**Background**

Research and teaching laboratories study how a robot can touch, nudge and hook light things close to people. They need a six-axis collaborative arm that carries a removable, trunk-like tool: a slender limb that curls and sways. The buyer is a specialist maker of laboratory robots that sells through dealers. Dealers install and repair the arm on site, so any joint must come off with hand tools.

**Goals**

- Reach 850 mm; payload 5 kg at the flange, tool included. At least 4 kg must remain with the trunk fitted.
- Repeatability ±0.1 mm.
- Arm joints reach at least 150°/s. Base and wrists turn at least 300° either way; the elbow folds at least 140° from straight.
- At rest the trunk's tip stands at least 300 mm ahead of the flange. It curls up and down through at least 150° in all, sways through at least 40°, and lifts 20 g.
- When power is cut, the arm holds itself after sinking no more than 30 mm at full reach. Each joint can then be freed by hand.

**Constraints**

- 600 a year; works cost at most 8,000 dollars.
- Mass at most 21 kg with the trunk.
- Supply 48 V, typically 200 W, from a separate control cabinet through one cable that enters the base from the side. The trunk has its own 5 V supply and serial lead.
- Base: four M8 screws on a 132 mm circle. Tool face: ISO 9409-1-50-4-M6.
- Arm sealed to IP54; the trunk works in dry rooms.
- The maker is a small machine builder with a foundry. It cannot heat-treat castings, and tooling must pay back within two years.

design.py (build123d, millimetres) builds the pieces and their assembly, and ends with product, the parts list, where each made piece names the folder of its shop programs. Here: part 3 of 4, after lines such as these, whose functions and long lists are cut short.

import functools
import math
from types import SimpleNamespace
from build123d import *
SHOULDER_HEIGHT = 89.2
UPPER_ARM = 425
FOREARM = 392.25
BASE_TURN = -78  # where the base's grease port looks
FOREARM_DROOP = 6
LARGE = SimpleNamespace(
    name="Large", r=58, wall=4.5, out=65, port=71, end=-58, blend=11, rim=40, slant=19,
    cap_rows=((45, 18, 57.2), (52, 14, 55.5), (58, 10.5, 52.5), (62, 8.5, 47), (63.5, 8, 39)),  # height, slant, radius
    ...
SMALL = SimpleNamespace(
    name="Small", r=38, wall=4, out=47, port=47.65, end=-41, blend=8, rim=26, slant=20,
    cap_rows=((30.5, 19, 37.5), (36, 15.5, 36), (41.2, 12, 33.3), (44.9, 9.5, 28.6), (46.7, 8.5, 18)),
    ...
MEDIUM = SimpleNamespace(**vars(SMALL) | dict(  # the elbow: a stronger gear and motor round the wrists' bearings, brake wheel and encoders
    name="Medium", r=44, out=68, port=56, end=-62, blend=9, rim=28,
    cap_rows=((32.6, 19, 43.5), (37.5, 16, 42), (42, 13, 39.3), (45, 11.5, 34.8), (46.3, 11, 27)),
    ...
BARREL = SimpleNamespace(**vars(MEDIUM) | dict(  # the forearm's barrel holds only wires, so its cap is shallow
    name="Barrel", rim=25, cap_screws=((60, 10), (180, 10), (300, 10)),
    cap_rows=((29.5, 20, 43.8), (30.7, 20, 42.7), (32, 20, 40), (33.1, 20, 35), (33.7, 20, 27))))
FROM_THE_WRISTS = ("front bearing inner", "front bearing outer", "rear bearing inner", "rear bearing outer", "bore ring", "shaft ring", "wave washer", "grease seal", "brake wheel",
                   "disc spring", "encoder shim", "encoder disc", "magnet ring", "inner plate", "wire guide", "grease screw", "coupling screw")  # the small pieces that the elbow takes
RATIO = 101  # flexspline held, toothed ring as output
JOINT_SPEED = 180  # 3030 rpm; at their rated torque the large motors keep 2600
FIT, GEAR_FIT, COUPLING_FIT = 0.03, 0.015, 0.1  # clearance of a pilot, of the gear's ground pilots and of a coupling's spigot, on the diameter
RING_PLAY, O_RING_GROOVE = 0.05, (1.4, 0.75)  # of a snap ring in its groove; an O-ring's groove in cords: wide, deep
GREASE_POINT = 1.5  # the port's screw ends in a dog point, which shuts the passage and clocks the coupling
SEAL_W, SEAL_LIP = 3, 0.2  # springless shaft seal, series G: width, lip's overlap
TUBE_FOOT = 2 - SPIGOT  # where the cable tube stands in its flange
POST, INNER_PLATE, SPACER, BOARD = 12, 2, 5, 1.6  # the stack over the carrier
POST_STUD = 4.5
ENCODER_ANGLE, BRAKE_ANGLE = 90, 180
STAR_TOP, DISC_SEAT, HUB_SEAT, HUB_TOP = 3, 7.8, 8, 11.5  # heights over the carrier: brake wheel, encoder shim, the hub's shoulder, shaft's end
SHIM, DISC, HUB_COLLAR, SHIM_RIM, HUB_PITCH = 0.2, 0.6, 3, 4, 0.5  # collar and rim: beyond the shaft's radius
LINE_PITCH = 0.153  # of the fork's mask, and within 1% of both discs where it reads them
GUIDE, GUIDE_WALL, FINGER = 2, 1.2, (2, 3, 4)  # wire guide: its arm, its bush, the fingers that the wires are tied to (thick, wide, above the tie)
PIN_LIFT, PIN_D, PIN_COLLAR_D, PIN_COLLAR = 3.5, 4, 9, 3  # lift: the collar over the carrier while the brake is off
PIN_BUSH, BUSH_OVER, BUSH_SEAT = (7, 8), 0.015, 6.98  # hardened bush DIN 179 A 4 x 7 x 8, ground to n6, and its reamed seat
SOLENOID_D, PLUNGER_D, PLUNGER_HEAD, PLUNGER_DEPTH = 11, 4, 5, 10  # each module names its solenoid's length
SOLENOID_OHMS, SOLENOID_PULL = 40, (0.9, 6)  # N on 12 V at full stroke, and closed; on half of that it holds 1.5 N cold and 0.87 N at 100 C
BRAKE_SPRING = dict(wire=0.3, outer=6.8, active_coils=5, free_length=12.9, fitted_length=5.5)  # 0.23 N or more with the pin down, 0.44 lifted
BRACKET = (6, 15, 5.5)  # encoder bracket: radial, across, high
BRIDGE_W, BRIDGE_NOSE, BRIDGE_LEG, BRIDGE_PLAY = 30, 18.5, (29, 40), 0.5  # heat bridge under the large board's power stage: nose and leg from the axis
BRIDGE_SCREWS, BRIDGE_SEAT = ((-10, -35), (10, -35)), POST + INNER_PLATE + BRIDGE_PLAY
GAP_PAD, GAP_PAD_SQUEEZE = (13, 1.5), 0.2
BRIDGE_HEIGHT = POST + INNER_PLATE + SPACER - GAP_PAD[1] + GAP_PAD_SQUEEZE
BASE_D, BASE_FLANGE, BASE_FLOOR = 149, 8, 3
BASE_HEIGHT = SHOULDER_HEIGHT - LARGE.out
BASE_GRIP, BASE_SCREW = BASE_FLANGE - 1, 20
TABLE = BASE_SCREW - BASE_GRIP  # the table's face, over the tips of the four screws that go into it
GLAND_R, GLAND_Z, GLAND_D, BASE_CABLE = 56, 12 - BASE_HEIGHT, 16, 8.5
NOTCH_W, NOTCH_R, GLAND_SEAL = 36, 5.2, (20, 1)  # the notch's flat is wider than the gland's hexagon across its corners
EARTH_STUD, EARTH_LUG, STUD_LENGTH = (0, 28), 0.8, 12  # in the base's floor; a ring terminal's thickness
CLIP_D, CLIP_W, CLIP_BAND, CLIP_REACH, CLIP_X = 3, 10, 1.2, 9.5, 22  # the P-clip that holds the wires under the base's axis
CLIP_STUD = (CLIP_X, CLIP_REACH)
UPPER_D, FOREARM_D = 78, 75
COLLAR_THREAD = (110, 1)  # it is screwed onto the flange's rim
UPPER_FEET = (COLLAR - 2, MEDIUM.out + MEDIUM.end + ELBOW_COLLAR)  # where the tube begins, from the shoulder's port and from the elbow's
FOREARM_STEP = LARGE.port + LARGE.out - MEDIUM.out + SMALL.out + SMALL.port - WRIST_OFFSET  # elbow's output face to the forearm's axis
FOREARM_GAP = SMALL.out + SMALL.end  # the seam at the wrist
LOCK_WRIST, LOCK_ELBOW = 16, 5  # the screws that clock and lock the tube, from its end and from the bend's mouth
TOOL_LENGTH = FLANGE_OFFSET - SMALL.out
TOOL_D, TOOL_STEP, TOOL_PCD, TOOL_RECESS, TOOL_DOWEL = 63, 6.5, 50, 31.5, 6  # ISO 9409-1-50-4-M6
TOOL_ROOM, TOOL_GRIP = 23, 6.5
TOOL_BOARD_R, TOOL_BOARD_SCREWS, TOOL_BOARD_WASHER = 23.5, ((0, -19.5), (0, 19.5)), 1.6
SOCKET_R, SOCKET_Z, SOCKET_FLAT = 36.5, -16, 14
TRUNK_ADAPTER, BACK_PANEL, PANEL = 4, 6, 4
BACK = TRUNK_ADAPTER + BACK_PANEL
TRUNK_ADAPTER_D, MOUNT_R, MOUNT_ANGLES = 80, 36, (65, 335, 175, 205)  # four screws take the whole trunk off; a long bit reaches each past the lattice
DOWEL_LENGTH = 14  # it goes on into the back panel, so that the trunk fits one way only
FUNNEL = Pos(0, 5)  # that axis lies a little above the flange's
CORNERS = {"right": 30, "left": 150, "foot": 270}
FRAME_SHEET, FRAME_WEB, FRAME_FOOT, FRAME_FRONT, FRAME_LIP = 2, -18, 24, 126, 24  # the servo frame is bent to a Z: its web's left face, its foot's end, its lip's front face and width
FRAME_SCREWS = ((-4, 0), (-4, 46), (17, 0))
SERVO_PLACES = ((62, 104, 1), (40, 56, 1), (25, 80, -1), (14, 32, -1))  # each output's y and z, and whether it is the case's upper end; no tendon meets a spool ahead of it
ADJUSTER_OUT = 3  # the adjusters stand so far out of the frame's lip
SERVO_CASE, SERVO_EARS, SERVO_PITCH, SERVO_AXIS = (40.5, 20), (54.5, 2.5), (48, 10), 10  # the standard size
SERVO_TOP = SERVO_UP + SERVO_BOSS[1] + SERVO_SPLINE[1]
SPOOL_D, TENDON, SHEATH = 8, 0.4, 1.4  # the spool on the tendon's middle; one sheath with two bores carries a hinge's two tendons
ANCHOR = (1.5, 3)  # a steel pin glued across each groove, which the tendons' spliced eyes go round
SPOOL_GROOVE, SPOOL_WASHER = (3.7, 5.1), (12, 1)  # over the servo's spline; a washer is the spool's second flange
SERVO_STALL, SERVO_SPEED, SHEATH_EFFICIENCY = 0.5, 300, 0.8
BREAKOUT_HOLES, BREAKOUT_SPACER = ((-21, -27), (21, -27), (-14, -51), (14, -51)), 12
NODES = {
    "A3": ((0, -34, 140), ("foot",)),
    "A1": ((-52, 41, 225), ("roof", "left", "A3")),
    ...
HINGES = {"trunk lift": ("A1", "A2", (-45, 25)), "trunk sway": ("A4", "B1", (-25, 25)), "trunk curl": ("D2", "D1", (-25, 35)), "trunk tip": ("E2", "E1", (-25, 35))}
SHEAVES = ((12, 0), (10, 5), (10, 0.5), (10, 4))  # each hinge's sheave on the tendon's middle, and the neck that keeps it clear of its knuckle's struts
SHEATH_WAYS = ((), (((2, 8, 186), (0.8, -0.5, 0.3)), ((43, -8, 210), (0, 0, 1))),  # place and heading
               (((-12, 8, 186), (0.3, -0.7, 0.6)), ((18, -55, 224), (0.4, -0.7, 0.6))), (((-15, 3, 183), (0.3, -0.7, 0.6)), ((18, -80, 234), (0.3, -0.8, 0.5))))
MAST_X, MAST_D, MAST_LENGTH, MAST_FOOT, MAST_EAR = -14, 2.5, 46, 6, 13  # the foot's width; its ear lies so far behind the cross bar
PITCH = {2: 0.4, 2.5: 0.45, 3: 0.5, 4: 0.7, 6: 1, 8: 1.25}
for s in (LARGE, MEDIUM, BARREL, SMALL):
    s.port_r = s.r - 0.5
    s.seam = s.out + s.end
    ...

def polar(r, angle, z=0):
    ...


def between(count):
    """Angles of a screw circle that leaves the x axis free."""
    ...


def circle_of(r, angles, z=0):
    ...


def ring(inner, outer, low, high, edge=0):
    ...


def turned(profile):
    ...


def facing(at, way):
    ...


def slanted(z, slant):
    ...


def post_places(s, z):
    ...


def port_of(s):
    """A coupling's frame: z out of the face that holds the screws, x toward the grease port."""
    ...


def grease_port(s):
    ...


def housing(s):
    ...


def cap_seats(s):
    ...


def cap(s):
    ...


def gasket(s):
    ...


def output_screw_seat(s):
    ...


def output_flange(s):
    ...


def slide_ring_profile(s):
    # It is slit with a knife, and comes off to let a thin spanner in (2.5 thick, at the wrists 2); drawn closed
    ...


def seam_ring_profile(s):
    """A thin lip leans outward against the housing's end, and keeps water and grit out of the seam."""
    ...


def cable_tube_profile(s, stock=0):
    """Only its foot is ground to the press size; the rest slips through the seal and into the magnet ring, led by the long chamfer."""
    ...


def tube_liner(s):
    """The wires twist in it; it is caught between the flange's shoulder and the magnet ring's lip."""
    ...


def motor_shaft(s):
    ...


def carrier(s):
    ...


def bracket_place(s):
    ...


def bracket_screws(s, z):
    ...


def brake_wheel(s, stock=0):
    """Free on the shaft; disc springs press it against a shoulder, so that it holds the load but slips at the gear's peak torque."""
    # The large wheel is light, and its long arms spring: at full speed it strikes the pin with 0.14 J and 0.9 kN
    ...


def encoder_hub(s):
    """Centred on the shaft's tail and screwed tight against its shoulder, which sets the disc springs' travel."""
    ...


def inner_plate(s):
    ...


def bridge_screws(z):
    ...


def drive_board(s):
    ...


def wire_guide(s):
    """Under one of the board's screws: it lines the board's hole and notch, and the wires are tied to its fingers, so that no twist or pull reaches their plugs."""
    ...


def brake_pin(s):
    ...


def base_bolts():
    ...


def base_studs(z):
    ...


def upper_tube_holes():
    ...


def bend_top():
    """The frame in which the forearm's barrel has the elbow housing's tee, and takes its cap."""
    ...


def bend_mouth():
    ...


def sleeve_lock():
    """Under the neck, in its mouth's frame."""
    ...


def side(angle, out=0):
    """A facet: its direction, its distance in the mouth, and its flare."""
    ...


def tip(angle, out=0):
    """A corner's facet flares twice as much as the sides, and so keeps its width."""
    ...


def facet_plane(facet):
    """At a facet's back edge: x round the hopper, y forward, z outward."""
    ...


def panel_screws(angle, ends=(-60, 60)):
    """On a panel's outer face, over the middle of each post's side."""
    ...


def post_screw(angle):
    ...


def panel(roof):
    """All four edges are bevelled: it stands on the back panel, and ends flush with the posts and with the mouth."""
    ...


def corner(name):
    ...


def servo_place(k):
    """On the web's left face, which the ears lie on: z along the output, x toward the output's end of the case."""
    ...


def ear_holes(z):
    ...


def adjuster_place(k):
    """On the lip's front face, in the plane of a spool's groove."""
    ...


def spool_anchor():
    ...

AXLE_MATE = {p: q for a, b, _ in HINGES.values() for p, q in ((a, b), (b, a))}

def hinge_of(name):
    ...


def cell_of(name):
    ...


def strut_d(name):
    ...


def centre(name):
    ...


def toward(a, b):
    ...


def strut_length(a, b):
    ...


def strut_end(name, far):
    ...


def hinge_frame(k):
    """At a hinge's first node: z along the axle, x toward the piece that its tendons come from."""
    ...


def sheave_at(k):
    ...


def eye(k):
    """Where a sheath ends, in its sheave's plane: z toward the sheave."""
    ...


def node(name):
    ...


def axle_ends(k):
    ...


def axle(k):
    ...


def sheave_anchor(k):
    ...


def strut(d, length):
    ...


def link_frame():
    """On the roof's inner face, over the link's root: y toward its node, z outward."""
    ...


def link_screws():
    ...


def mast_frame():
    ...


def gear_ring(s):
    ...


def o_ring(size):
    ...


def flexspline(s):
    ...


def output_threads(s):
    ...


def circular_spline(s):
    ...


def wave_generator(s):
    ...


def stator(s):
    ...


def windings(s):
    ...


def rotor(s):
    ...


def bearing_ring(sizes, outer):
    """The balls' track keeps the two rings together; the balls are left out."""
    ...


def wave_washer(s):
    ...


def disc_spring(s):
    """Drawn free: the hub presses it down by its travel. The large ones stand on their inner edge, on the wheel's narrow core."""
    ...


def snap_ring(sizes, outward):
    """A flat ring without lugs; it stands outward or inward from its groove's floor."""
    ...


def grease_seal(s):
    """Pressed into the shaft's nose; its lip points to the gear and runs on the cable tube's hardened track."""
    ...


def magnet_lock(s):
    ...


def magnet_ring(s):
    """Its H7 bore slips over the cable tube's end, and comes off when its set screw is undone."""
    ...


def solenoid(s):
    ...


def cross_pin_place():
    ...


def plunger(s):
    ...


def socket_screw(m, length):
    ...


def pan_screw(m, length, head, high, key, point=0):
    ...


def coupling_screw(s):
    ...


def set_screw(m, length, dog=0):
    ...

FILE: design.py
def make_large_front_bearing_inner():
    return bearing_ring(LARGE.front, outer=False)


def make_large_front_bearing_outer():
    return bearing_ring(LARGE.front, outer=True)


def make_large_gear_bearing_ring():
    return gear_ring(LARGE)


def make_large_grease_screw():
    return set_screw(3, LARGE.grease_screw, GREASE_POINT)


def make_large_grease_seal():
    return grease_seal(LARGE)


def make_large_hat_o_ring():
    return o_ring(LARGE.hat_ring)


def make_large_housing():
    return housing(LARGE)


def make_large_inner_plate():
    return inner_plate(LARGE)


def make_large_magnet_ring():
    return magnet_ring(LARGE)


def make_large_motor_shaft():
    return motor_shaft(LARGE)


def make_large_output_flange():
    return output_flange(LARGE)


def make_large_rear_bearing_inner():
    return bearing_ring(LARGE.rear, outer=False)


def make_large_rear_bearing_outer():
    return bearing_ring(LARGE.rear, outer=True)


def make_large_rotor():
    return rotor(LARGE)


def make_large_seam_ring():
    return turned(seam_ring_profile(LARGE))


def make_large_shaft_ring():
    return snap_ring(LARGE.shaft_ring, 1)


def make_large_slide_ring():
    return turned(slide_ring_profile(LARGE))


def make_large_spline_o_ring():
    return o_ring(LARGE.spline_ring)


def make_large_stator():
    return stator(LARGE)


def make_large_tube_liner():
    return tube_liner(LARGE)


def make_large_wave_generator():
    return wave_generator(LARGE)


def make_large_wave_washer():
    return wave_washer(LARGE)


def make_large_windings():
    return windings(LARGE)


def make_large_wire_guide():
    return wire_guide(LARGE)


def make_left_corner():
    return corner("left")


def make_lift_axle():
    return axle(0)


def make_medium_cable_tube():
    return turned(cable_tube_profile(MEDIUM))


def make_medium_cap():
    return cap(MEDIUM)


def make_medium_cap_gasket():
    return gasket(MEDIUM)


def make_medium_carrier():
    return carrier(MEDIUM)


def make_medium_circular_spline():
    return circular_spline(MEDIUM)


def make_medium_drive_board():
    return drive_board(MEDIUM)


def make_medium_encoder_hub():
    return encoder_hub(MEDIUM)


def make_medium_flexspline():
    return flexspline(MEDIUM)


def make_medium_gear_bearing_ring():
    return gear_ring(MEDIUM)


def make_medium_hat_o_ring():
    return o_ring(MEDIUM.hat_ring)


def make_medium_housing():
    return housing(MEDIUM)


def make_medium_magnet_ring():
    return magnet_ring(MEDIUM)


def make_medium_motor_shaft():
    return motor_shaft(MEDIUM)


def make_medium_output_flange():
    return output_flange(MEDIUM)


def make_medium_rotor():
    return rotor(MEDIUM)


def make_medium_seam_ring():
    return turned(seam_ring_profile(MEDIUM))


def make_medium_slide_ring():
    return turned(slide_ring_profile(MEDIUM))


def make_medium_spline_o_ring():
    return o_ring(MEDIUM.spline_ring)


def make_medium_stator():
    return stator(MEDIUM)


def make_medium_tube_liner():
    return tube_liner(MEDIUM)


def make_medium_wave_generator():
    return wave_generator(MEDIUM)


def make_medium_windings():
    return windings(MEDIUM)


def make_node_a1():
    return node("A1")


def make_node_a2():
    return node("A2")


def make_node_a3():
    return node("A3")


def make_node_a4():
    return node("A4")


def make_node_b1():
    return node("B1")


def make_node_b2():
    return node("B2")


def make_node_b3():
    return node("B3")


def make_node_d1():
    return node("D1")


def make_node_d2():
    return node("D2")


def make_node_d3():
    return node("D3")


def make_node_e1():
    return node("E1")


def make_node_e2():
    return node("E2")


def make_node_e3():
    return node("E3")


def make_node_f1():
    return node("F1")


def make_node_f2():
    return node("F2")


def make_node_f3():
    return node("F3")


def make_node_g1():
    return node("G1")


def make_node_g2():
    return node("G2")


def make_node_g3():
    return node("G3")


def make_plunger():
    return plunger(LARGE)


def make_right_corner():
    return corner("right")


def make_roof_panel():
    return panel(roof=True)


def make_screw_m2x12():
    return socket_screw(2, 12)


def make_screw_m2x8():
    return socket_screw(2, 8)


def make_screw_m3x10():
    return socket_screw(3, 10)


def make_screw_m3x12():
    return socket_screw(3, 12)


def make_screw_m3x14():
    return socket_screw(3, 14)


def make_screw_m3x16():
    return socket_screw(3, 16)


def make_screw_m3x20():
    return socket_screw(3, 20)


def make_screw_m3x25():
    return socket_screw(3, 25)


def make_screw_m3x8():
    return socket_screw(3, 8)


def make_screw_m4x12():
    return socket_screw(4, 12)


def make_screw_m4x16():
    return socket_screw(4, 16)


def make_screw_m4x30():
    return socket_screw(4, 30)


def make_screw_m8x20():
    return socket_screw(8, BASE_SCREW)


def make_set_screw_m3x8():
    return set_screw(3, 8)


def make_short_plunger():
    return plunger(SMALL)


def make_short_solenoid():
    return solenoid(SMALL)


def make_side_panel():
    return panel(roof=False)


def make_small_bore_ring():
    return snap_ring(SMALL.bore_ring, -1)


def make_small_brake_pin():
    return brake_pin(SMALL)


def make_small_brake_wheel():
    return brake_wheel(SMALL)


def make_small_cable_tube():
    return turned(cable_tube_profile(SMALL))


def make_small_cap():
    return cap(SMALL)


def make_small_cap_gasket():
    return gasket(SMALL)


def make_small_carrier():
    return carrier(SMALL)


def make_small_circular_spline():
    return circular_spline(SMALL)


def make_small_coupling_screw():
    return coupling_screw(SMALL)


def make_small_disc_spring():
    return disc_spring(SMALL)


def make_small_drive_board():
    return drive_board(SMALL)


def make_small_encoder_disc():
    return turned(ring(SMALL.tail / 2 + HUB_COLLAR, SMALL.disc_r, 0, DISC))


def make_small_encoder_hub():
    return encoder_hub(SMALL)


def make_small_encoder_shim():
    return turned(ring(SMALL.tail / 2 + HUB_COLLAR, SMALL.tail / 2 + SHIM_RIM, 0, SHIM))


def make_small_flexspline():
    return flexspline(SMALL)


def make_small_front_bearing_inner():
    return bearing_ring(SMALL.front, outer=False)


def make_small_front_bearing_outer():
    return bearing_ring(SMALL.front, outer=True)


def make_small_gear_bearing_ring():
    return gear_ring(SMALL)


def make_small_grease_screw():
    return set_screw(3, SMALL.grease_screw, GREASE_POINT)


def make_small_grease_seal():
    return grease_seal(SMALL)


def make_small_hat_o_ring():
    return o_ring(SMALL.hat_ring)


def make_small_housing():
    return housing(SMALL)


def make_small_inner_plate():
    return inner_plate(SMALL)


def make_small_magnet_ring():
    return magnet_ring(SMALL)


def make_small_motor_shaft():
    return motor_shaft(SMALL)


def make_small_output_flange():
    return output_flange(SMALL)


def make_small_rear_bearing_inner():
    return bearing_ring(SMALL.rear, outer=False)


def make_small_rear_bearing_outer():
    return bearing_ring(SMALL.rear, outer=True)


def make_small_rotor():
    return rotor(SMALL)


def make_small_seam_ring():
    return turned(seam_ring_profile(SMALL))


def make_small_shaft_ring():
    return snap_ring(SMALL.shaft_ring, 1)


def make_small_slide_ring():
    return turned(slide_ring_profile(SMALL))


def make_small_spline_o_ring():
    return o_ring(SMALL.spline_ring)


def make_small_stator():
    return stator(SMALL)


def make_small_tube_liner():
    return tube_liner(SMALL)


def make_small_wave_generator():
    return wave_generator(SMALL)


def make_small_wave_washer():
    return wave_washer(SMALL)


def make_small_windings():
    return windings(SMALL)


def make_small_wire_guide():
    return wire_guide(SMALL)


def make_solenoid():
    return solenoid(LARGE)


def make_spool_washer():
    return turned(ring(1.6, SPOOL_WASHER[0] / 2, 0, SPOOL_WASHER[1]))


def make_strut_2x28():
    return strut(2, 28)


def make_strut_2x30():
    return strut(2, 30)


def make_strut_2x32():
    return strut(2, 32)


def make_strut_2x34():
    return strut(2, 34)


def make_strut_2x36():
    return strut(2, 36)


def make_strut_2x38():
    return strut(2, 38)


def make_strut_2x40():
    return strut(2, 40)


def make_strut_2x44():
    return strut(2, 44)


def make_strut_2x46():
    return strut(2, 46)


def make_strut_2x48():
    return strut(2, 48)


def make_strut_2x50():
    return strut(2, 50)


def make_strut_2x54():
    return strut(2, 54)


def make_strut_2x68():
    return strut(2, 68)


def make_strut_3x24():
    return strut(3, 24)


def make_strut_3x32():
    return strut(3, 32)


def make_strut_3x34():
    return strut(3, 34)


def make_strut_3x44():
    return strut(3, 44)


def make_strut_3x48():
    return strut(3, 48)


def make_strut_3x58():
    return strut(3, 58)


def make_strut_3x62():
    return strut(3, 62)


def make_strut_3x64():
    return strut(3, 64)


def make_strut_3x70():
    return strut(3, 70)


def make_strut_3x78():
    return strut(3, 78)


def make_strut_4x36():
    return strut(4, 36)


def make_strut_4x46():
    return strut(4, 46)


def make_strut_4x50():
    return strut(4, 50)


def make_strut_4x66():
    return strut(4, 66)


def make_strut_4x70():
    return strut(4, 70)


def make_strut_4x74():
    return strut(4, 74)


def make_strut_4x94():
    return strut(4, 94)


def make_strut_5x112():
    return strut(5, 112)


def make_strut_5x114():
    return strut(5, 114)


def make_strut_5x126():
    return strut(5, 126)


def make_strut_5x140():
    return strut(5, 140)


def make_strut_5x82():
    return strut(5, 82)


def make_sway_axle():
    return axle(1)


def make_tapping_screw_2_2x13():
    return pan_screw(2.2, 13, 4.2, 1.8, 1.5, point=1.8)


def make_tapping_screw_2_2x9_5():
    return pan_screw(2.2, 9.5, 4.2, 1.8, 1.5, point=1.8)


def make_tapping_screw_2_9x19():
    return pan_screw(2.9, 19, 5.5, 2.4, 2, point=2.3)


def make_tapping_screw_2_9x6_5():
    return pan_screw(2.9, 6.5, 5.5, 2.4, 2, point=2.3)


def make_tapping_screw_2_9x9_5():
    return pan_screw(2.9, 9.5, 5.5, 2.4, 2, point=2.3)


def make_tip_axle():
    return axle(3)


# ---- Where everything goes
ARM_AXES = ("base", "shoulder", "elbow", "wrist 1", "wrist 2", "wrist 3")
LINKS = ("pedestal", "shoulder link", "upper arm", "forearm", "wrist 1 link", "wrist 2 link", "tool")
CELLS = ("tool", "trunk cell 1", "trunk cell 2", "trunk cell 3", "trunk cell 4")
CORNER_PIECES = {"right": "Right corner", "left": "Left corner", "foot": "Foot"}
SIZES = (LARGE, LARGE, MEDIUM, SMALL, SMALL, SMALL)
HOUSED_IN = (1, 2, 2, 3, 4, 5)  # the link that carries each joint's housing
OUTPUT_IN = (0, 1, 3, 4, 5, 6)


def frame(origin, x, z):
    return Location(Plane(origin, x_dir=x, z_dir=z))


def point(at, *p):
    return [round(v, 3) for v in (at * Pos(*(p or (0, 0, 0)))).position]


def way(at, *p):
    return [round(v, 5) for v in ((at * Pos(*p)).position - at.position).normalized()]


def arm_frames():
    """Each module's frame, and the coupling frame that its output flange sits on."""
    ahead = Vector(0, -math.cos(math.radians(FOREARM_DROOP)), -math.sin(math.radians(FOREARM_DROOP)))
    shoulder_at = Vector(LARGE.port + LARGE.out, 0, TABLE + SHOULDER_HEIGHT)
    elbow_face = Vector(shoulder_at.X - MEDIUM.out, 0, shoulder_at.Z + UPPER_ARM)
    wrist_1 = elbow_face + ahead * FOREARM - Vector(FOREARM_STEP, 0, 0)
    wrist_2 = wrist_1 + (SMALL.out + SMALL.port, 0, 0)
    wrist_3 = wrist_2 - Vector(0, 0, SMALL.out + SMALL.port)
    modules = [Pos(0, 0, shoulder_at.Z), frame(shoulder_at, (0, 0, 1), (1, 0, 0)), frame(shoulder_at + (0, 0, UPPER_ARM), (0, 0, -1), (1, 0, 0)),
               frame(wrist_1, -ahead, (-1, 0, 0)), frame(wrist_2, (-1, 0, 0), (0, 0, 1)), frame(wrist_3, (0, 0, 1), (0, 1, 0))]
    couplings = [Pos(0, 0, TABLE + BASE_HEIGHT) * Rot(0, 0, BASE_TURN), modules[0] * port_of(LARGE), frame(elbow_face, -ahead, (1, 0, 0)),
                 modules[4] * port_of(SMALL), modules[5] * port_of(SMALL), modules[5] * Pos(0, 0, -SMALL.out) * Rot(0, 0, 180)]
    return modules, couplings


MODULES, COUPLINGS = arm_frames()
HEAD = frame(point(COUPLINGS[5], 0, 0, -TOOL_LENGTH), (1, 0, 0), (0, -1, 0))
FLIP = Rot(180, 0, 0)
places, bodies = {}, {LINKS[0]: []}
joins, joints, couples, drives, springs, stops, order, trunk_order, tendons = [], [], [], [], [], [], [], [], []


def sized(s, piece):
    return f"{SMALL.name if s is MEDIUM and piece in FROM_THE_WRISTS else s.name} {piece}"


def brake_unit(s, piece):
    return piece.capitalize() if s.knob else f"Short {piece}"


def put(piece, at, body):
    places.setdefault(piece, []).append(at)
    bodies.setdefault(body, []).append(f"{piece}-{len(places[piece])}")
    return bodies[body][-1]


def put_all(piece, at, spots, body, turn=Location()):
    return [put(piece, at * (p if isinstance(p, Location) else Pos(p)) * turn, body) for p in spots]


def step(copies, at, travel, direction=(0, 0, 1)):
    """Copies come in along a direction of the frame at; a negative travel from the other side."""
    return {"put": [copies] if isinstance(copies, str) else copies, "from": way(at, Vector(direction) * travel), "travel": abs(travel)}


def two_moves(copies, at, *moves):
    return {"put": [copies] if isinstance(copies, str) else copies, "path": [list(Vector(point(at, move)) - at.position) for move in moves]}


def joined(copy, to, how):
    joins.append([copy, to, how])
    return copy


def build_module(k):
    """One joint, built on the bench up to its board. Its screws are set with locking compound."""
    s, at, coupling, axis = SIZES[k], MODULES[k], COUPLINGS[k], ARM_AXES[k]
    fixed, output, spinning, sliding = LINKS[HOUSED_IN[k]], LINKS[OUTPUT_IN[k]], f"{axis} rotor", f"{axis} brake pin"

    def part(piece, body, z=0, turn=0):
        return put(sized(s, piece), at * Pos(0, 0, z) * Rot(0, 0, turn), body)

    case, shaft, plate = part("housing", fixed), part("motor shaft", spinning), part("carrier", fixed)
    stack, magnets = joined(part("stator", fixed), case, "glue"), joined(part("rotor", spinning), shaft, "glue")
    front, rear = ([joined(part(f"{end} bearing inner", spinning, z), shaft, "press"), part(f"{end} bearing outer", fixed, z)] for end, z in (("front", s.seat), ("rear", s.rear_z)))
    cam, hat, toothed = part("wave generator", spinning), part("flexspline", fixed), put(f"{s.name} circular spline", coupling * Pos(0, 0, s.out), output)
    flange, ring_at = put(f"{s.name} output flange", coupling, output), at * Pos(0, 0, s.tube_end)
    tube = joined(put(f"{s.name} cable tube", coupling * Pos(0, 0, TUBE_FOOT), output), flange, "press")
    hub, wheel = part("encoder hub", spinning, s.top), part("brake wheel", spinning, s.top + STAR_TOP - s.star)
    discs = [part("disc spring", spinning, s.top + STAR_TOP - s.clutch_travel / 2 + n * s.clutch[2]) for n in range(s.clutch_discs)]
    pin_at = at * Pos(polar(s.pin_r, BRAKE_ANGLE, s.top + PIN_LIFT + PIN_COLLAR))
    iron, spring = put(brake_unit(s, "plunger"), pin_at, sliding), put("Brake spring", pin_at, fixed)
    coil = put(brake_unit(s, "solenoid"), pin_at * Pos(0, 0, BRAKE_SPRING["fitted_length"] + INNER_PLATE), fixed)
    pin, cross_pin = put(s.pin, pin_at * Pos(0, 0, -PIN_COLLAR), sliding), joined(put("Cross pin", pin_at * cross_pin_place() * FLIP, sliding), iron, "press")
    deep, squeeze, guide, deck, cooling = 2 * s.r, O_RING_GROOVE[1] / 2, plate, plate, []
    if s is LARGE:
        guide, deck = joined(put("Pin bush", at * Pos(polar(s.pin_r, BRAKE_ANGLE, s.top + s.pin_stop)), fixed), plate, "press"), f"@{axis} carrier"
        order.append({"group": f"{axis} carrier", "steps": [{"put": [plate]}, step(guide, at, 15)]})
        bridge = put("Heat bridge", at * Pos(0, 0, s.top), fixed)
        cooling = [step(bridge, at, s.r), step(put_all("Screw M3x20", at, bridge_screws(s.top + BRIDGE_SEAT), fixed), at, s.r),
                   step(joined(put("Gap pad", at * Pos(0, -BRIDGE_NOSE, s.top + BRIDGE_HEIGHT), fixed), bridge, "glue"), at, s.r)]
    order.extend([
        {"group": f"{axis} shaft", "steps": [{"put": [shaft]}, step(magnets, at, 45), step(rear, at, 25), step(joined(part("grease seal", spinning, s.shaft_end), shaft, "press"), at, -10)]},
        {"group": f"{axis} output", "steps": [{"put": [flange]}, step(tube, at, 20), step(put(f"{s.name} tube liner", coupling * Pos(0, 0, TUBE_FOOT), output), at, deep)]},
        {"group": f"{axis} disc", "steps": [{"put": [hub]}, step(part("encoder shim", spinning, s.top + DISC_SEAT), at, 8), step(joined(part("encoder disc", spinning, s.top + DISC_SEAT + SHIM), hub, "glue"), at, 8)]},
        # The spring is held up, clear of the plunger's head, while the cross pin goes in
        {"group": f"{axis} brake", "steps": [{"put": [part("inner plate", fixed, s.plate_z)]}, step([coil, iron], at, 15), step(spring, at, -10), step(pin, at, -10), step(cross_pin, at, -8, (1, 0, 0))]},
        {"group": axis, "steps": [
            {"put": [case]}, step([stack, part("windings", fixed)], at, deep), step(front, at, -45), step(part("bore ring", fixed, s.seat), at, -45),
            step(f"@{axis} shaft", at, deep), step(part("shaft ring", spinning, s.seat), at, -45),  # a sleeve backs the inner ring while the shaft is pressed in
            step(part("wave washer", fixed, s.rear_z + s.rear[2]), at, s.r), step(deck, at, s.r),
            step(put_all(f"Screw M{s.m}x{s.ear_screw_length}", at, circle_of(s.ear_r, s.ears, s.top), fixed), at, s.r),
            step(part("hat O-ring", fixed, s.seat - squeeze * s.hat_ring[1]), at, -40), step([part("gear bearing ring", fixed), hat, toothed, cam], at, -40),
            step(put_all(f"Screw M{s.m}x{s.gear_screw_length}", at, circle_of(s.gear_screw_r, between(s.gear_screws), s.face + s.spline), fixed, FLIP), at, -45),
            step(put_all(f"Screw M{s.wave_m}x{s.wave_screw_length}", at, circle_of(s.wave_screw_r, between(4), s.shaft_end - s.web), spinning, FLIP), at, -25),
            step(part("spline O-ring", output, s.face + squeeze * s.spline_ring[1]), at, -10), step(f"@{axis} output", at, -deep - 10),
            step(put_all(f"Screw M{s.m}x{s.output_screw_length}", coupling, circle_of(s.output_screw_r, between(s.gear_screws), output_screw_seat(s)), output, FLIP), at, -25),
            step(wheel, at, s.r), *[step(disc, at, s.r) for disc in discs], step(f"@{axis} disc", at, s.r),
            step(put(f"{s.name} magnet ring", ring_at, output), at, s.r), two_moves(put("Hub set screw", ring_at * magnet_lock(s), output), ring_at, (-s.magnet_r, 0, 0), (0, 0, s.r)),
            step(put("Encoder bracket", at * bracket_place(s), fixed), at, s.r),
            two_moves(put("Encoder sensor", at * bracket_place(s) * Pos(0, 0, BRACKET[2]), fixed), at, polar(4, ENCODER_ANGLE), (0, 0, s.r)),
            step(put_all("Screw M2x12", at, bracket_screws(s, s.top + BRACKET[2] + 2), fixed), at, s.r),
            step(put_all("Standoff", at, post_places(s, s.top), fixed), at, s.r), step(f"@{axis} brake", at, s.r), *cooling,
            step(put_all("Board spacer", at, post_places(s, s.board_z - SPACER), fixed), at, s.r),
            step(part("drive board", fixed, s.board_z), at, s.r), step(part("wire guide", fixed, s.board_z + BOARD), at, s.r),
            step([put("Screw M3x16", at * Pos(s.post_r, 0, s.board_z + BOARD + GUIDE), fixed), *put_all("Screw M3x14", at, post_places(s, s.board_z + BOARD)[1:], fixed)], at, s.r)]}])
    line = {"at": point(at), "axis": way(at, 0, 0, 1)}
    # Two turns is each module's own range. The controller keeps the links apart: the arm meets itself 160 degrees from a straight elbow,
    # and the hopper meets wrist 1 unless wrist 3 turns it aside
    joints.insert(k, {"name": axis, "type": "hinge", "on": LINKS[k], "moves": LINKS[k + 1], **line, "range": [-360, 360]})
    joints.append({"name": f"{axis} motor", "type": "hinge", "on": fixed, "moves": spinning, **line})
    joints.append({"name": f"{axis} brake", "type": "slide", "on": fixed, "moves": sliding, "at": point(pin_at), "axis": line["axis"], "range": [-s.stroke, 0]})
    couples.append({"follows": f"{axis} motor", "drive": axis, "ratio": RATIO if HOUSED_IN[k] == k else -RATIO, "between": [cam, toothed if HOUSED_IN[k] == k else hat], "unit": True})
    drives.insert(k, {"joint": axis, "by": [stack, magnets], "rated": s.rated, "peak": s.peak, "speed": JOINT_SPEED, "brake": True})
    drives.append({"joint": f"{axis} brake", "by": [coil, iron], "rated": SOLENOID_PULL[0], "peak": SOLENOID_PULL[1], "speed": 100})
    springs.append({"copy": spring, "from": [fixed, point(pin_at, 0, 0, BRAKE_SPRING["fitted_length"])], "to": [sliding, point(pin_at)]})
    stops.extend([{"joint": f"{axis} brake", "at": -s.stroke, "between": [pin, guide]}, {"joint": f"{axis} brake", "at": 0, "between": [iron, coil]}])


def grease_screw(s, at, body):
    """Its shoulder seats on the spigot."""
    sunk = s.port_r - s.spigot_r + COUPLING_FIT / 2 + GREASE_POINT - s.grease_screw
    return step(put(sized(s, "grease screw"), at * grease_port(s) * Pos(0, 0, -sunk), body), at, 20, (1, 0, 0))


def couple_on(s, at, link, flange, group, brings_flange):
    """The screws stand proud, enter the keyholes and lock with a twist; the grease screw clocks the coupling, and the rings close the seam."""
    screws = step(put_all(sized(s, "coupling screw"), at, circle_of(s.coupler_r, between(s.couplers), s.plate), link), at, 15)
    (order if brings_flange else next(g for g in order if g.get("group") == group)["steps"]).append(screws)
    sense = 1 if brings_flange else -1
    order.extend([{**step(f"@{group}", at, 20 * sense), "turn": {"at": point(at), "axis": way(at, 0, 0, 1), "angle": -s.twist * sense}}, grease_screw(s, at, link)])
    slide = [joined(put(f"{s.name} slide ring", at, link), flange, "press")] if flange else []  # it is the rubber ring's stretch that presses it on
    order.extend({"put": [band], "in_place": "opened"} for band in (*slide, put(f"{s.name} seam ring", at, link)))


def build_arm():
    base = COUPLINGS[0]
    gland, floor = base * frame((-GLAND_R, 0, GLAND_Z), (0, 0, 1), (-1, 0, 0)), base * Pos(0, 0, BASE_FLOOR - BASE_HEIGHT)
    order.extend([{"put": [put("Base", base, "pedestal")]}, step(put("Gland seal", gland, "pedestal"), gland, 30), step(put("Cable gland", gland * Pos(0, 0, GLAND_SEAL[1]), "pedestal"), gland, 30),
                  step([joined(stud, "Base-1", "press") for stud in put_all("Earth stud", base, base_studs(-BASE_HEIGHT), "pedestal")], base, -15),
                  step(put("P-clip", floor * Pos(CLIP_X, 0) * Rot(0, 0, 90), "pedestal"), base, 25),  # on a second stud like the earth's
                  step(put_all("Earth nut", floor, [(*EARTH_STUD, 2 * EARTH_LUG), (*CLIP_STUD, 2 * CLIP_BAND)], "pedestal"), base, 25)])
    order.append(step(put_all("Screw M8x20", base, base_bolts(), "pedestal"), base, 30))
    for k in (0, 1):
        build_module(k)
        couple_on(LARGE, COUPLINGS[k], LINKS[k], f"Large output flange-{k + 1}", ARM_AXES[k], True)

    low, high = (MODULES[k] * port_of(SIZES[k]) for k in (1, 2))
    tube, collar = put("Upper tube", low * Pos(0, 0, UPPER_FEET[0]), "upper arm"), put("Collar", low, "upper arm")
    locks = [step(put("Set screw M3x8", at, "upper arm"), at, 12) for at in (places["Upper tube"][0] * hole for hole in upper_tube_holes())]
    foot, head = (joined(put(piece, at, "upper arm"), tube, "glue") for piece, at in (("Shoulder flange", low), ("Elbow flange", high)))
    order.append({"group": "upper tube", "steps": [{"put": [tube]}, step(head, high, -35), locks[1]]})
    build_module(2)
    order.extend([step(foot, low, 15), grease_screw(LARGE, low, "upper arm"),
                  step(put_all("Large coupling screw", low, circle_of(LARGE.coupler_r, between(LARGE.couplers), LARGE.plate), "upper arm"), low, 35),
                  step(collar, low, 40), step("@upper tube", low, 35), locks[0]])
    couple_on(MEDIUM, high, "upper arm", None, "elbow", False)  # nothing turns in this seam, so it has no slide ring

    wrist, mouth = MODULES[3] * port_of(SMALL), COUPLINGS[2] * bend_mouth()
    bend, sleeve, tube = put("Elbow bend", COUPLINGS[2], "forearm"), put("Forearm sleeve", mouth, "forearm"), put("Forearm tube", wrist * Pos(0, 0, FOREARM_GAP), "forearm")
    order.append({"group": "forearm", "steps": [
        {"put": [bend]}, step(joined(sleeve, bend, "glue"), mouth, 35), step(joined(tube, sleeve, "glue"), mouth, 45), step(joined(put("Wrist adapter", wrist, "forearm"), tube, "glue"), mouth, 35),
        step(put("Set screw M3x8", mouth * sleeve_lock(), "forearm"), mouth, 12, (1, 0, 0)),
        step(put("Set screw M3x8", wrist * facing((-FOREARM_D / 2, 0, FOREARM_GAP + LOCK_WRIST), (-1, 0, 0)), "forearm"), wrist, -12, (1, 0, 0))]})
    couple_on(MEDIUM, COUPLINGS[2], "forearm", "Medium output flange-1", "forearm", False)
    for k, at, flange in ((3, wrist, "Wrist adapter-1"), (4, COUPLINGS[3], "Small output flange-1"), (5, COUPLINGS[4], "Small output flange-2")):
        build_module(k)
        couple_on(SMALL, at, LINKS[k], flange, ARM_AXES[k], False)

    tool = COUPLINGS[5]
    board, socket = tool * Pos(0, 0, TOOL_BOARD_WASHER - TOOL_ROOM), tool * facing((-SOCKET_R, 0, SOCKET_Z), (-1, 0, 0))
    order.append({"group": "tool flange", "steps": [
        {"put": [put("Tool flange", tool, "tool")]}, step(put("Tool socket", socket, "tool"), socket, 12), step(put("Socket cap", socket, "tool"), socket, 12),
        step(put_all("Board washer", board, [(*p, -TOOL_BOARD_WASHER) for p in TOOL_BOARD_SCREWS], "tool"), tool, 30), step(put("Tool board", board, "tool"), tool, 30),
        step(put_all("Screw M3x8", board, [(*p, BOARD) for p in TOOL_BOARD_SCREWS], "tool"), tool, 35)]})
    couple_on(SMALL, tool, "tool", "Small output flange-3", "tool flange", False)
    for s, at, link in [*zip(SIZES, MODULES, HOUSED_IN), (BARREL, COUPLINGS[2] * bend_top(), OUTPUT_IN[2])]:
        order.extend([step(put(sized(MEDIUM if s is BARREL else s, "cap gasket"), at * Location(slanted(s.rim, s.slant)), LINKS[link]), at, 50), step(put(f"{s.name} cap", at, LINKS[link]), at, 50),
                      step([put(f"Cap screw M3x{length}", at * Pos(seat), LINKS[link]) for seat, (_, length) in zip(cap_seats(s), s.cap_screws)], at, 50)])

def build_hopper():
    def part(piece, at=Location(), body="tool"):
        return put(piece, HEAD * at, body)

    def screwed(piece, spots):
        return [step(part(piece, FUNNEL * at), HEAD * at, 15) for at in spots]

    steps = [{"put": [part("Back panel", Pos(0, 0, TRUNK_ADAPTER))]}, step(part("Servo frame"), HEAD, 20),
             step(put_all("Tapping screw 2.9x6.5", HEAD, [(*p, BACK + FRAME_SHEET) for p in FRAME_SCREWS], "tool"), HEAD, 20)]
    for k, (name, (_, _, swing)) in enumerate(HINGES.items()):
        at, body, ratio = servo_place(k), f"{name} spool", SHEAVES[k][0] / SPOOL_D
        middle = ratio * sum(swing) / 2  # there the servo is centred, and the anchor pin lies opposite the adjuster
        case, output, top = part("Servo", at), part("Servo output", at, body), at * Pos(0, 0, SERVO_TOP) * Rot(0, 0, 90 - 90 * SERVO_PLACES[k][2] - middle)
        spool, washer, out = part("Spool", top, body), top * Pos(0, 0, SPOOL_GROOVE[1]), HEAD * at
        steps += [step([case, output, part("Servo horn", top, body)], out, 35), step(put_all("Tapping screw 2.9x9.5", out, ear_holes(SERVO_EARS[1]), "tool"), out, 20),
                  step(spool, out, 15), step(joined(part("Anchor pin", top * spool_anchor() * FLIP, body), spool, "glue"), out, 15), step(part("Spool washer", washer, body), out, 15),
                  step(part("Screw M3x10", washer * Pos(0, 0, SPOOL_WASHER[1]), body), out, 15), step(part("Barrel adjuster", adjuster_place(k) * Pos(0, 0, ADJUSTER_OUT)), HEAD, 12)]
        stall = SERVO_STALL * ratio * SHEATH_EFFICIENCY  # a servo holds a third of it for good
        joints.append({"name": f"{name} servo", "type": "hinge", "on": "tool", "moves": body, "at": point(HEAD * top), "axis": way(out, 0, 0, 1), "range": [middle - 90, middle + 90]})
        drives.insert(6 + k, {"joint": name, "by": [case, output], "rated": round(stall / 3, 2), "peak": round(stall, 2), "speed": SERVO_SPEED / ratio})
    board = BACK + BREAKOUT_SPACER
    steps += [step(put_all("Breakout spacer", HEAD, [(*p, BACK) for p in BREAKOUT_HOLES], "tool"), HEAD, 20), step(part("Breakout board", Pos(0, 0, board)), HEAD, 30),
              step(put_all("Tapping screw 2.9x19", HEAD, [(*p, board + BOARD) for p in BREAKOUT_HOLES], "tool"), HEAD, 20)]
    posts = {a: part("Corner post", FUNNEL * Location(facet_plane(tip(a)))) for a in CORNERS.values()}
    for a, post in posts.items():
        steps += [step(joined(post, "Back panel-1", "glue"), HEAD, 20, polar(1, a, 1)), *screwed("Tapping screw 2.2x13", [post_screw(a)])]
    panels = {a: part("Roof panel" if a == 90 else "Side panel", FUNNEL * Location(facet_plane(side(a)))) for a in (90, 210, 330)}
    for a, sheet in panels.items():
        joins.extend([sheet, to, "glue"] for to in ("Back panel-1", posts[a - 60], posts[(a + 60) % 360]))
        steps += [step(sheet, HEAD, 30, polar(1, a, 0.05)), *screwed("Tapping screw 2.2x13", panel_screws(a))]
    for name, a in CORNERS.items():
        collar = part(CORNER_PIECES[name], FUNNEL * Rot(0, 0, a))
        joins.extend([collar, panels[(a + turn) % 360], "glue"] for turn in (-60, 60))
        steps.append(step(collar, HEAD, 25, polar(1, a)))
    trunk_order.extend(steps)
    adapter = part("Trunk adapter")
    mounts = circle_of(MOUNT_R, MOUNT_ANGLES[:1], BACK + FRAME_SHEET) + circle_of(MOUNT_R, MOUNT_ANGLES[1:], BACK)  # the first also clamps the servo frame's foot
    order.extend([{"group": "trunk", "steps": trunk_order}, step(adapter, HEAD, 10), step(joined(part("Dowel", Pos(0, TOOL_PCD / 2, -6)), adapter, "press"), HEAD, 15),
                  step(put_all("Flange screw", HEAD, circle_of(TOOL_PCD / 2, between(4), TRUNK_ADAPTER), "tool"), HEAD, 15), step("@trunk", HEAD, 20),
                  step(put_all("Mount screw", HEAD, mounts, "tool"), HEAD, 350)])


def build_lattice():
    link = HEAD * link_frame()
    copies = {name: f"{piece}-1" for name, piece in CORNER_PIECES.items()} | {"roof": put("Broad link", link, "tool")}
    trunk_order.extend([step(copies["roof"], link, 40, (0, 1, -0.1)), step(put_all("Tapping screw 2.2x9.5", link, [(*p, PANEL) for p in link_screws()], "tool"), link, 15)])
    for name, (_, sources) in NODES.items():
        body = CELLS[cell_of(name)]
        copies[name] = put(f"Node {name}", HEAD * Pos(centre(name)), body)
        for source in sources:
            at, length = HEAD * facing(centre(source) + toward(source, name) * strut_end(source, name), toward(source, name)), strut_length(source, name)
            if source == "roof":
                joined(copies[source], copies[name], "glue")
            else:
                tube = joined(joined(put(f"Strut {strut_d(name)}x{length}", at, body), copies[source], "glue"), copies[name], "glue")
                trunk_order.append(step(tube, at, 35 if source == sources[0] else length + 35))
            if source == sources[0]:
                trunk_order.append(step(copies[name], at, 30))
        if AXLE_MATE.get(name) in copies:
            thread_axle(hinge_of(name), copies)
    mast = HEAD * mast_frame()
    top = mast * Pos(0, 0, 4 + MAST_LENGTH)
    trunk_order.extend([step(joined(put("Mast", mast * Pos(0, 0, 4), "tool"), "Mast foot-1", "glue"), mast, 10), step(joined(put("Sensor cradle", top, "tool"), "Mast-1", "glue"), mast, 10),
                        step(joined(put("Distance sensor", top * Pos(4, 0, 3), "tool"), "Sensor cradle-1", "glue"), mast, 20)])


def thread_axle(k, copies):
    """The next cell's two knuckles are held between two nodes; the axle is pushed through them all, and glued in the nodes from their outer ends."""
    (hinge, (a, b, swing)), at, sheave = list(HINGES.items())[k], HEAD * hinge_frame(k), SHEAVES[k][0]
    for name in (a + "k", b + "k"):
        copies[name] = put(f"Knuckle {name[:-1]}", HEAD * Pos(centre(name)), CELLS[k + 1])
    rod, anchor = put(f"{hinge.split()[1].capitalize()} axle", at, CELLS[k]), joined(put("Anchor pin", HEAD * sheave_anchor(k) * FLIP, CELLS[k + 1]), copies[a + "k"], "glue")
    beads = [copies[b + "k"]] + ([joined(put("Mast foot", HEAD * mast_frame(), "tool"), rod, "glue")] if k == 0 else [])
    joins.extend([rod, copies[name], "glue"] for name in (a, b))
    trunk_order.extend([step(copies[a + "k"], at, -25, (1, 0, 0)), step(anchor, at, 5), *[step(bead, at, travel, (1, 0, 0)) for bead, travel in zip(beads, (-25, 25))], step(rod, at, axle_ends(k)[1] + 20)])
    joints.insert(6 + k, {"name": hinge, "type": "hinge", "on": CELLS[k], "moves": CELLS[k + 1], "at": point(HEAD, (centre(a) + centre(b)) / 2), "axis": way(at, 0, 0, 1), "range": list(swing)})
    couples.append({"follows": f"{hinge} servo", "drive": hinge, "ratio": sheave / SPOOL_D, "cable": True})
    # The sheath hangs loose behind the earlier hinges; its bow is the slack for their whole travel
    post, end = HEAD * adjuster_place(k) * Pos(0, 0, ADJUSTER_OUT), HEAD * eye(k)
    slack = [[CELLS[min(n, k)], point(HEAD, *p), way(HEAD, *on)] for n, (p, on) in enumerate(SHEATH_WAYS[k])]
    sheath = [["tool", point(post, 0, 0, 1), way(post, 0, 0, 1)], *slack, [CELLS[k], point(end), way(end, 0, 0, 1)]]
    tendons.append({"d": SHEATH, "finish": "#d9cfcc plastic", "through": sheath})
    reach = ((at * Pos(0, 0, sheave_at(k))).position - end.position).length
    free = math.sqrt(reach ** 2 - sheave ** 2 / 4)
    for hand in (-1, 1):  # an opposed pair of braided UHMWPE lines: from the spool, through adjuster, sheath and eye, to the sheave
        spool, mouth = Vector(0, hand * SPOOL_D / 2, SERVO_PLACES[k][1] - FRAME_FRONT - ADJUSTER_OUT), Vector(0, 0, -10)
        rim = Vector(0, hand * sheave / 2, free) * (free / reach)
        start = [[body, point(post, p), way(post, mouth - spool)] for body, p in ((f"{hinge} spool", spool), ("tool", mouth))]
        tendons.append({"d": TENDON, "finish": "white plastic", "through": [*start, *sheath, [CELLS[k + 1], point(end, rim), way(end, rim)]]})


def copies_of(name, piece):
    return [at * piece for at in places[name]]


def thread(male, d, start, end, pitch=None):
    return {"male": male, "d": d, "pitch": pitch or PITCH[d], "from": list(start), "to": list(end)}


def made(name, material, finish, **more):
    return {name: {"folder": name.lower().replace(" ", "_"), "material": material, "finish": finish, **more}}


def bought(name, what, material=None, finish=None, grams=None, **more):
    return {name: {k: v for k, v in dict(bought=what, material=material, finish=finish, grams=grams, **more).items() if v is not None}}


ALUMINIUM, SATIN, DARK_GREY, PALE_GREY, NODE_GREY, STAIN = "aluminium 6061-T6", "aluminium", "#57525a paint", "#e4e2e2 plastic", "#77727e plastic", "mahogany"


def module_pieces(s):
    n, big, lock = s.name, s is LARGE, magnet_lock(s)
    gear = f"strain wave reducer, hat type with sealed crossed roller bearing, size {s.gear}, 100 to 1, {s.gear_average} N m average, {s.gear_peak} N m peak, {s.gear_shock} N m momentary"
    motor = f"frameless torque motor {s.stator} x {s.stack}, bore {s.rotor_bore}, {s.motor_torque} N m, 48 V" + ", wound to give that up to 2600 rpm, with a 10k thermistor in its windings" * big
    clutch = "disc spring, ball bearing series, {} x {} x {}, " + ("110 N" if big else "63 N")
    pieces = (made(f"{n} housing", "aluminium A356", DARK_GREY) | made(f"{n} cap", "ABS", PALE_GREY) | made(f"{n} cap gasket", "rubber NBR", "black rubber")
              | made(f"{n} output flange", ALUMINIUM, SATIN) | made(f"{n} slide ring", "PTFE", "white plastic", flexible=True) | made(f"{n} seam ring", "rubber NBR", "black rubber")
              | made(f"{n} cable tube", "stainless steel 420", "stainless steel") | made(f"{n} carrier", ALUMINIUM, SATIN) | made(f"{n} wire guide", "PA6", "black plastic")
              | made(f"{n} motor shaft", "alloy steel 42CrMo4", "blackened steel", threads=[thread(True, s.nut, (0, 0, s.top + HUB_TOP), (0, 0, s.top + HUB_SEAT), HUB_PITCH)])
              | made(f"{n} encoder hub", "steel C45", "blackened steel", threads=[thread(False, s.nut, (0, 0, HUB_SEAT), (0, 0, HUB_TOP), HUB_PITCH)])
              | made(f"{n} brake wheel", "spring steel" if big else "steel C45", "blackened steel") | made(f"{n} inner plate", "aluminium 5052-H32", SATIN)
              | made(f"{n} drive board", "FR4", "green") | made(f"{n} tube liner", "PTFE", "white plastic") | made(s.pin, "alloy steel 42CrMo4", "blackened steel")
              | bought(f"{n} gear bearing ring", gear, "bearing steel", "bright steel", s.gear_grams[0]) | bought(f"{n} flexspline", gear, "alloy steel", "grey steel", s.gear_grams[1])
              | bought(f"{n} circular spline", gear, "ductile iron", "grey steel", s.gear_grams[2], threads=[thread(False, s.m, a, b) for a, b in output_threads(s)])
              | bought(f"{n} wave generator", gear, "bearing steel", "bright steel", s.gear_grams[3])
              | bought(f"{n} stator", motor, "laminated silicon steel", "steel", s.motor_grams[0]) | bought(f"{n} windings", motor, "copper, potted", "copper", s.motor_grams[1])
              | bought(f"{n} rotor", motor, "steel ring with neodymium magnets", "nickel", s.motor_grams[2])
              | bought(f"{n} wave washer", "wave spring washer {} x {} x {}, ".format(*s.preload) + ("75 N" if big else "40 N"), "spring steel", "bright steel", 1.6 if big else 0.4, flexible=True)
              | bought(f"{n} disc spring", clutch.format(*s.clutch), "spring steel", "blackened steel", 2.8 if big else 1.1, flexible=True)
              | bought(f"{n} encoder shim", f"shim ring {s.tail + 2 * HUB_COLLAR} x {s.tail + 2 * SHIM_RIM} x {SHIM}", "steel", "steel", 0.16 if big else 0.1)
              | bought(f"{n} encoder disc", f"optical encoder disc {2 * s.disc_r:g}, {s.lines} lines and index", "glass", "chrome", 2 if big else 0.7)
              | bought(f"{n} magnet ring", f"nonius encoder magnet ring {2 * s.magnet_r:g}, 32 and 31 pole pairs, poles {s.pole} wide, on its hub, bore {s.tube[0]} H7", "steel with bonded ferrite", "blackened steel", 14 if big else 9,
                       threads=[thread(False, 2.5, lock.position, (lock * Pos(0, 0, -HUB_COLLAR)).position)])
              | bought(f"{n} grease seal", f"springless rotary shaft seal G {s.tube[0]} x {s.seal} x {SEAL_W}", "rubber NBR", "black rubber", 1.2 if big else 0.4)
              | bought(f"{n} bore ring", f"snap ring for bores SB{s.front[1]}", "spring steel", "blackened steel", 3.6 if big else 1.3, flexible=True)
              | bought(f"{n} shaft ring", f"snap ring for shafts SW{s.front[0]}", "spring steel", "blackened steel", 3 if big else 1.1, flexible=True)
              | bought(f"{n} hat O-ring", "ORING {}x{}".format(*s.hat_ring), "rubber NBR") | bought(f"{n} spline O-ring", "ORING {}x{}".format(*s.spline_ring), "rubber NBR")
              | bought(f"{n} grease screw", f"set screw with dog point ISO 4028 M3 x {s.grease_screw}", "steel", "blackened steel", 0.6 if big else 0.45,
                       threads=[thread(True, 3, (0, 0, 0), (0, 0, GREASE_POINT - s.grease_screw))])
              | bought(f"{n} coupling screw", f"hexagon screw with captive washer M{s.m} x {s.coupler_length}, 10.9", "steel", "zinc steel", 2.2 if big else 1,
                       threads=[thread(True, s.m, (0, 0, 0), (0, 0, 0.5 - s.coupler_length))]))
    for end, sizes, grams in (("front", s.front, 29 if big else 6), ("rear", s.rear, 26 if big else 8)):
        for half in ("inner", "outer"):
            pieces |= bought(f"{n} {end} bearing {half}", "thin section ball bearing {} x {} x {}, sealed".format(*sizes), "bearing steel", "bright steel", grams / 2)
    return {name: piece for name, piece in pieces.items() if name in places}


def all_pieces():
    servo = f"hobby servo standard 45 g, metal gears, two ball bearings, 5 V, {SERVO_STALL} N m"
    pieces = module_pieces(LARGE) | module_pieces(MEDIUM) | module_pieces(SMALL)
    for s in (LARGE, SMALL):
        unit = f"tubular pull solenoid{' with through rod and knob' * s.knob}, 12 V, {12 ** 2 / SOLENOID_OHMS:g} W at 25% duty, {SOLENOID_D} x {s.solenoid}, stroke {PIN_LIFT}"
        pieces |= bought(brake_unit(s, "solenoid"), unit, "steel, copper", "zinc steel", 11 if s.knob else 9.5, threads=[thread(True, 6, (0, 0, 0), (0, 0, -INNER_PLATE), 0.5)])
        pieces |= bought(brake_unit(s, "plunger"), unit, "steel", "bright steel", 3 if s.knob else 1.7)
    for name in ("Upper tube", "Elbow flange", "Forearm sleeve", "Forearm tube", "Wrist adapter", "Tool flange", "Trunk adapter", "Encoder bracket", "Heat bridge"):
        pieces |= made(name, ALUMINIUM, SATIN)
    for name in places:
        kind, _, size = name.rpartition(" ")
        if kind in ("Node", "Knuckle", "Mast"):
            pieces |= made(name, "PA12", NODE_GREY)
        elif kind == "Strut" or name == "Lift axle":
            pieces |= made(name, ALUMINIUM, SATIN)
        elif size == "axle":
            pieces |= made(name, "stainless spring steel 301", "stainless steel")
        elif size == "panel":
            pieces |= made(name, "plywood", STAIN)
        elif size == "corner":
            pieces |= made(name, "ABS", NODE_GREY)
        elif kind == "Screw":
            pieces |= bought(name, f"ISO4762 {size}", finish="zinc steel" if size == "M8x20" else None)  # those that show are bright
        elif kind == "Set screw":
            pieces |= bought(name, f"ISO4026 {size}")
        elif kind == "Tapping screw":
            pieces |= bought(name, f"TAPPING {size}")
        elif kind == "Cap screw":
            length = int(size[3:])
            pieces |= bought(name, f"six-lobe pan head screw ISO 14583 M3 x {length}, T10", "stainless steel", "stainless steel", 0.4 + 0.05 * length, threads=[thread(True, 3, (0, 0, 0), (0, 0, -length))])
    return (pieces | made("Base", ALUMINIUM, SATIN) | made("Elbow bend", "aluminium A356", DARK_GREY) | made("Barrel cap", "ABS", PALE_GREY) | made("Brake spring", "spring steel", "steel")
            | made("Tool board", "FR4", "green") | made("Breakout board", "FR4", "black") | made("Servo frame", "aluminium 5052-H32", "black paint") | made("Spool", "PA6-GF30", "black plastic")
            | made("Shoulder flange", ALUMINIUM, SATIN, threads=[thread(True, COLLAR_THREAD[0], (0, 0, 0), (0, 0, LARGE.plate), COLLAR_THREAD[1])])
            | made("Collar", ALUMINIUM, SATIN, threads=[thread(False, COLLAR_THREAD[0], (0, 0, 0), (0, 0, LARGE.plate + 0.2), COLLAR_THREAD[1])])
            | made("Corner post", "beech", STAIN) | made("Broad link", "aluminium 5052-H32", "#8d8993 paint")
            | made("Foot", "ABS", "#55505a plastic") | made("Sensor cradle", "PA12", "#4a4648 plastic") | made("Mast", "stainless spring steel 301", "stainless steel")
            | bought("Encoder sensor", f"optical encoder fork sensor 3.3 V, for lines {LINE_PITCH} apart, two channels and index, with leads", "plastic", "black plastic", 1)
            | bought("Pin bush", "hardened press-fit bush DIN 179 A {} x {} x {}".format(PIN_D, *PIN_BUSH), "hardened steel", "bright steel", 1.6)
            | bought("Gap pad", "soft insulating thermal gap pad {} x {} x {}, 3 W/m K, adhesive on one side".format(BRIDGE_W, *GAP_PAD), "silicone rubber, ceramic-filled", "grey rubber", 1.6, flexible=True)
            | bought("P-clip", f"nylon P-clip {CLIP_D} mm, {CLIP_W} wide, M4, black", "pa6", "black plastic", 0.5, flexible=True)
            | bought("Gland seal", "sealing washer for a cable gland, {} x {} x {}".format(GLAND_D, *GLAND_SEAL), "rubber NBR", "black rubber", 0.14)
            | bought("Standoff", "hexagon standoff M3 x 12 + 4.5, male and female", "brass", "nickel", 2.4, threads=[thread(True, 3, (0, 0, 0), (0, 0, -POST_STUD)), thread(False, 3, (0, 0, POST), (0, 0, POST - 8))])
            | bought("Board spacer", "spacer sleeve 3.2 x 6 x 5", "PA6", "white plastic", 0.1) | bought("Hub set screw", "ISO4026 M2.5x3", "brass", "brass")
            | bought("Board washer", f"insulating washer 3.2 x 7 x {TOOL_BOARD_WASHER}", "PA6", "white plastic", 0.06)
            | bought("Cross pin", "ISO2338 1x5")
            | bought("Anchor pin", "parallel pin DIN 7 {} x {}".format(*ANCHOR), "stainless steel", "stainless steel", 0.04)
            | bought("Spool washer", "penny washer 3.2 x {} x {}".format(*SPOOL_WASHER), "steel", "blackened steel", 0.8)
            | bought("Breakout spacer", f"spacer sleeve 3.2 x 6 x {BREAKOUT_SPACER}", "PA6", "black plastic", 0.2)
            | bought("Socket cap", "protective cap for an M8 socket", "brass", "nickel", 2, threads=[thread(False, 8, (0, 0, 3), (0, 0, 10), 1)])
            | bought("Cable gland", f"GLAND M{GLAND_D}", finish="black plastic") | bought("Dowel", f"ISO2338 {TOOL_DOWEL}x{DOWEL_LENGTH}") | bought("Flange screw", "ISO7380 M6x10")
            | bought("Mount screw", "socket screw with captive washer M3 x 12", "steel", "blackened steel", 1.1, threads=[thread(True, 3, (0, 0, 0), (0, 0, -11.5))])
            | bought("Earth stud", f"STUD M4x{STUD_LENGTH}") | bought("Earth nut", "ISO10511 M4")
            | bought("Barrel adjuster", "knurled barrel adjuster M3 x 10, bore 1.1", "steel", "nickel", 0.8, threads=[thread(True, 3, (0, 0, 0), (0, 0, -10))])
            | bought("Tool socket", "M8 panel socket, 8 pins, 30 V 1.5 A", "brass", "nickel", 6, threads=[thread(True, 8, (0, 0, 0), (0, 0, -7), 0.5), thread(True, 8, (0, 0, 10), (0, 0, 2), 1)])
            | bought("Servo", servo, "pa6, glass-filled", "black plastic", 43.3) | bought("Servo horn", servo, "pom", "black plastic", 0.3)
            | bought("Servo output", servo, "brass", "brass", 1.4, threads=[thread(False, 3, (0, 0, SERVO_TOP), (0, 0, SERVO_TOP - 6))])
            | bought("Distance sensor", "infrared distance sensor 5 V, 10 to 80 cm, analogue", "ABS", "#38343a plastic", 3.6))


# ---- Wiring
SUPPLY, BUS = {"+48V": "red", "GND": "black"}, {"BUS_A": "white", "BUS_B": "black"}
BUNDLE, LOW_ARCH = 3, 12  # across a set's wires; they arch so high over the board from a low plug
BASE_CORES = ("1.5 mm2", "0.25 mm2")  # supply and earth; bus and the screens' drain wire
SERVO_LEADS = ((130, (9, 77, 103), (13, 68, 100), (13, 20, 68)), (95, (9, 55, 56), (13, 46, 55), (12, 5, 51)), (60, (2, 2, 76)), (40, (3, -3, 37)))  # length and way, behind the servos' cases
THREADED = {"fitted_in_place": True}  # the housing goes on after the wires are through


def copy_in(k, piece, named=sized):
    """Joint k's copy of a piece that every joint has."""
    names = [named(s, piece) for s in SIZES[:k + 1]]
    return f"{names[-1]}-{names.count(names[-1])}"


def plug(k, ref):
    return {"board": copy_in(k, "drive board"), "ref": ref}


def over_socket(s, ref, height):
    return Vector(*s.sockets[ref][:2], s.board_z + BOARD + height)


def points(at, *spots):
    return [point(at, Vector(p)) for p in spots]


def leads(copy, at, spot, out, row, pitch):
    return {"on": copy, "by": "lead", "at": point(at, Vector(spot)), "out": way(at, *out), "row": way(at, *row), "pitch": pitch}


def cores(colours, a, b, size, amps):
    return [[net, f"{a}.{pin}", f"{b}.{pin}", f"{size} {colour}", amps] for pin, (net, colour) in enumerate(colours.items(), 1)]


def covered(run, cover):
    return {"via": run, "cover": cover}


def taped(copy, at, spot, along):
    return {"by": "tape", "on": copy, "at": point(at, *spot), "along": way(at, *along)}


def pigtail(name, after, unit, board, length, via, colours, size, amps):
    return {"name": name, "after": after, "ends": {"unit": unit, "board": board}, "runs": [["unit", length, *via, "board"]], "wires": cores(colours, "unit", "board", size, amps)}
